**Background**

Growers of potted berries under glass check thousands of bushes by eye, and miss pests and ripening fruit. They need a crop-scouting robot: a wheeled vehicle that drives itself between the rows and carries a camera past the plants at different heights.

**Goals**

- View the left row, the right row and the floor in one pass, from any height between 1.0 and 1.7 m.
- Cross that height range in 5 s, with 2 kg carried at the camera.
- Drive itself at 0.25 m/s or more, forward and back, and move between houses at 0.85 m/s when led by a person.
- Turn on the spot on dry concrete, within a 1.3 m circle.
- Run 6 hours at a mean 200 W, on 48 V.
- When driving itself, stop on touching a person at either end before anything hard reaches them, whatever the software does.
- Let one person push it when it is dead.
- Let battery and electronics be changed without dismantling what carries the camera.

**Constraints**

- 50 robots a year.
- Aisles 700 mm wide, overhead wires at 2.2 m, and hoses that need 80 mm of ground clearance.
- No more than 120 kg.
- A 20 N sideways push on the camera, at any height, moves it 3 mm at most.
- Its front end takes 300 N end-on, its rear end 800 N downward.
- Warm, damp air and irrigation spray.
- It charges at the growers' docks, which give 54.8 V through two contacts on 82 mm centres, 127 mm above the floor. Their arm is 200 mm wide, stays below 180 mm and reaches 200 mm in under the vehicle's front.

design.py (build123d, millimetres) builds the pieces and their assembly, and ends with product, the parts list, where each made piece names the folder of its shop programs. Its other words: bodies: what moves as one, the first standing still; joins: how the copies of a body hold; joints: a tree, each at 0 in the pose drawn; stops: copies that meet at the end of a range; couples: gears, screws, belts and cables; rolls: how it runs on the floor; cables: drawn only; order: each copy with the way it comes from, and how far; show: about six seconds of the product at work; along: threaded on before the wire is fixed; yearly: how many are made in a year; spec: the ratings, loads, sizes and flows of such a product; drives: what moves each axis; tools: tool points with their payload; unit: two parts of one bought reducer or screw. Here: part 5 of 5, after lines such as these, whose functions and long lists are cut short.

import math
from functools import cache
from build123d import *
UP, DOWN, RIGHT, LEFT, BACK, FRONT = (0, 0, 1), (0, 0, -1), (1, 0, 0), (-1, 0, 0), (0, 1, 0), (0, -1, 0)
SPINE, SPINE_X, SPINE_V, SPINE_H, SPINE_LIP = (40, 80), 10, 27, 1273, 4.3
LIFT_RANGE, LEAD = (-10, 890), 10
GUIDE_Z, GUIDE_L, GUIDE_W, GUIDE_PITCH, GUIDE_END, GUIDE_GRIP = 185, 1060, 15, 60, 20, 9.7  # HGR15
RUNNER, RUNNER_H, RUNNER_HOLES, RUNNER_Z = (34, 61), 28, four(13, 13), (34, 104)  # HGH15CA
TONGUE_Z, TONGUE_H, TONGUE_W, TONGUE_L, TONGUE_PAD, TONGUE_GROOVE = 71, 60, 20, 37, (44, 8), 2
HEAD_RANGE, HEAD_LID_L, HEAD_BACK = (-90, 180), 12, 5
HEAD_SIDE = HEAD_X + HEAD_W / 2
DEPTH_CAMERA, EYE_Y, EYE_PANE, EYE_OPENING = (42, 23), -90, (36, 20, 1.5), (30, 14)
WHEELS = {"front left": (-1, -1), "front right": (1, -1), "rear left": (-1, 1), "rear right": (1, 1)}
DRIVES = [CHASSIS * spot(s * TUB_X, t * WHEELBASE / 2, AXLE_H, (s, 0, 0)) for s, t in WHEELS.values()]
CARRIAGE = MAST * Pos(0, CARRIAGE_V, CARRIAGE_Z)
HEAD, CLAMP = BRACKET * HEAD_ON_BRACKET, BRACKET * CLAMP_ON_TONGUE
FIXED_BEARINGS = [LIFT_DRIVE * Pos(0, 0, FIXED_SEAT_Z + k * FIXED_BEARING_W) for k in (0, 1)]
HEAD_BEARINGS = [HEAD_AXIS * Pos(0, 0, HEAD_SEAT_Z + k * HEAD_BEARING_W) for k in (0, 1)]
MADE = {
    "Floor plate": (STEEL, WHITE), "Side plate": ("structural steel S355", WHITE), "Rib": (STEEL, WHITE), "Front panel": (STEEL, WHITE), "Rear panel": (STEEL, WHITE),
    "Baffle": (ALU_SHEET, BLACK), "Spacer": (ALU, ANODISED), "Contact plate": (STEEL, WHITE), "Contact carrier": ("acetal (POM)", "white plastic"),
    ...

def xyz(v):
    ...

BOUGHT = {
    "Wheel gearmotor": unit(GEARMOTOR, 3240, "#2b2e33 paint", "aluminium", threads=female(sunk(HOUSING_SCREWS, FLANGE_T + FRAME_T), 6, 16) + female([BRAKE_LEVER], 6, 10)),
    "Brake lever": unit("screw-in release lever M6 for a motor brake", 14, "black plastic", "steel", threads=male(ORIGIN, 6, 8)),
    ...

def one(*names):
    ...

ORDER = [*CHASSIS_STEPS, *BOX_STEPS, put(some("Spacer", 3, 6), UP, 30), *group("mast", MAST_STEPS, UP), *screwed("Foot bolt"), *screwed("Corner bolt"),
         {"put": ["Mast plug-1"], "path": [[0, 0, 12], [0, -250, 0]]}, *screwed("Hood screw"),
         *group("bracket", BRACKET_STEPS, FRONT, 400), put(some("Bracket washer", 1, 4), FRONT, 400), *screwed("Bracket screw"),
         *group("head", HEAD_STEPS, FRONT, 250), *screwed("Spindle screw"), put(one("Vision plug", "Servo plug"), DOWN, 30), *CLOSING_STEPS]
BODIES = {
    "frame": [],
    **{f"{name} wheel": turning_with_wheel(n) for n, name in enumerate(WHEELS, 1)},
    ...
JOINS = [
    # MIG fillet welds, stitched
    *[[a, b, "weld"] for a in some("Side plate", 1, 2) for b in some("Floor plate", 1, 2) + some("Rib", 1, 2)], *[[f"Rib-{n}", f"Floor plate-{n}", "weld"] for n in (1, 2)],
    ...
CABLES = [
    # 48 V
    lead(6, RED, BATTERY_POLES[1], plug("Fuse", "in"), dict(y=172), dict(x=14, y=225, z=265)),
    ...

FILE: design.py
product = {
    "name": "Greenhouse crop-scouting robot with lift mast",
    "yearly": 50,
    "pieces": {**{name: {"folder": name.lower().replace(" ", "_"), "material": material, "finish": finish} for name, (material, finish) in MADE.items()}, **BOUGHT},
    "bodies": BODIES,
    "joins": JOINS,
    "joints": [
        *[{"name": f"{name} wheel", "type": "hinge", "on": "frame", "moves": f"{name} wheel", "at": xyz(at.position), "axis": RIGHT} for name, at in zip(WHEELS, DRIVES)],
        {"name": "lift", "type": "slide", "on": "frame", "moves": "carriage", "at": xyz((CARRIAGE * Pos(SPINE_X, RUNNER_H - GUIDE_W / 2, TONGUE_Z)).position), "axis": UP, "range": LIFT_RANGE},
        {"name": "lift screw", "type": "hinge", "on": "frame", "moves": "screw", "at": xyz(FIXED_BEARINGS[1].position), "axis": UP},
        {"name": "head turn", "type": "hinge", "on": "carriage", "moves": "head", "at": xyz(HEAD_BEARINGS[1].position), "axis": BACK, "range": HEAD_RANGE},
    ],
    "stops": [{"joint": "lift", "at": end, "between": ["Carriage plate-1", f"Buffer-{n}"]} for n, end in enumerate(LIFT_RANGE, 1)],
    "couples": [{"follows": "lift screw", "drive": "lift", "ratio": -360 / LEAD, "between": one("Ball screw", "Ball nut"), "unit": True}],
    "drives": [
        # 0.64 N m x 50 x 0.8; 3000 rpm / 50, under the remote only: alone it runs at 100 degrees a second.
        # Each brake gives 0.32 x 50 / 0.8 = 20 N m; it takes 34 at the front wheels to lift the rear ones.
        *[{"joint": f"{name} wheel", "by": [f"Wheel gearmotor-{n}", f"Hollow shaft-{n}"], "rated": 25, "peak": 50, "speed": 360, "brake": True} for n, name in enumerate(WHEELS, 1)],
        # 0.32 N m x 2 pi x 0.85 / 10 mm; 1200 rpm
        {"joint": "lift", "by": one("Lift motor", "Lift rotor"), "rated": 170, "peak": 500, "speed": 200, "brake": True},
        {"joint": "head turn", "by": one("Head servo", "Servo output"), "rated": 2, "peak": 4, "speed": 120},
    ],
    "tools": [{"on": "Head housing-1", "at": xyz((HEAD * Pos(HEAD_SIDE, EYE_Y, 0)).position), "payload_kg": 2}],
    "rolls": {"along": FRONT, "wheels": [[f"{name} wheel", f"Tyre-{n}"] for n, name in enumerate(WHEELS, 1)]},
    "cables": CABLES,
    # Every screw that has no lock nut is set with medium threadlocker, and those through the deck with sealant; neither is drawn
    "order": ORDER,
    "show": [{"light": True, "seconds": 0.2}, {"move": {"roll": 270, "lift": 200}, "seconds": 1}, {"move": {"lift": 800}, "seconds": 3}, {"move": {"head turn": 180}, "seconds": 1.5},
             {"move": {"lift": 550, "roll": 620}, "seconds": 1.3}],
    "spec": {"grams": 90000, "size": [630, 934, 1800], "volts": 48, "watts": 200, "run_hours": 6,
             "loads": [{"on": "Head housing-1", "newtons": 20, "way": RIGHT}, {"on": "Bumper bar-1", "newtons": 300, "way": BACK}, {"on": "Bumper bar-2", "newtons": 800, "way": DOWN}]},
}
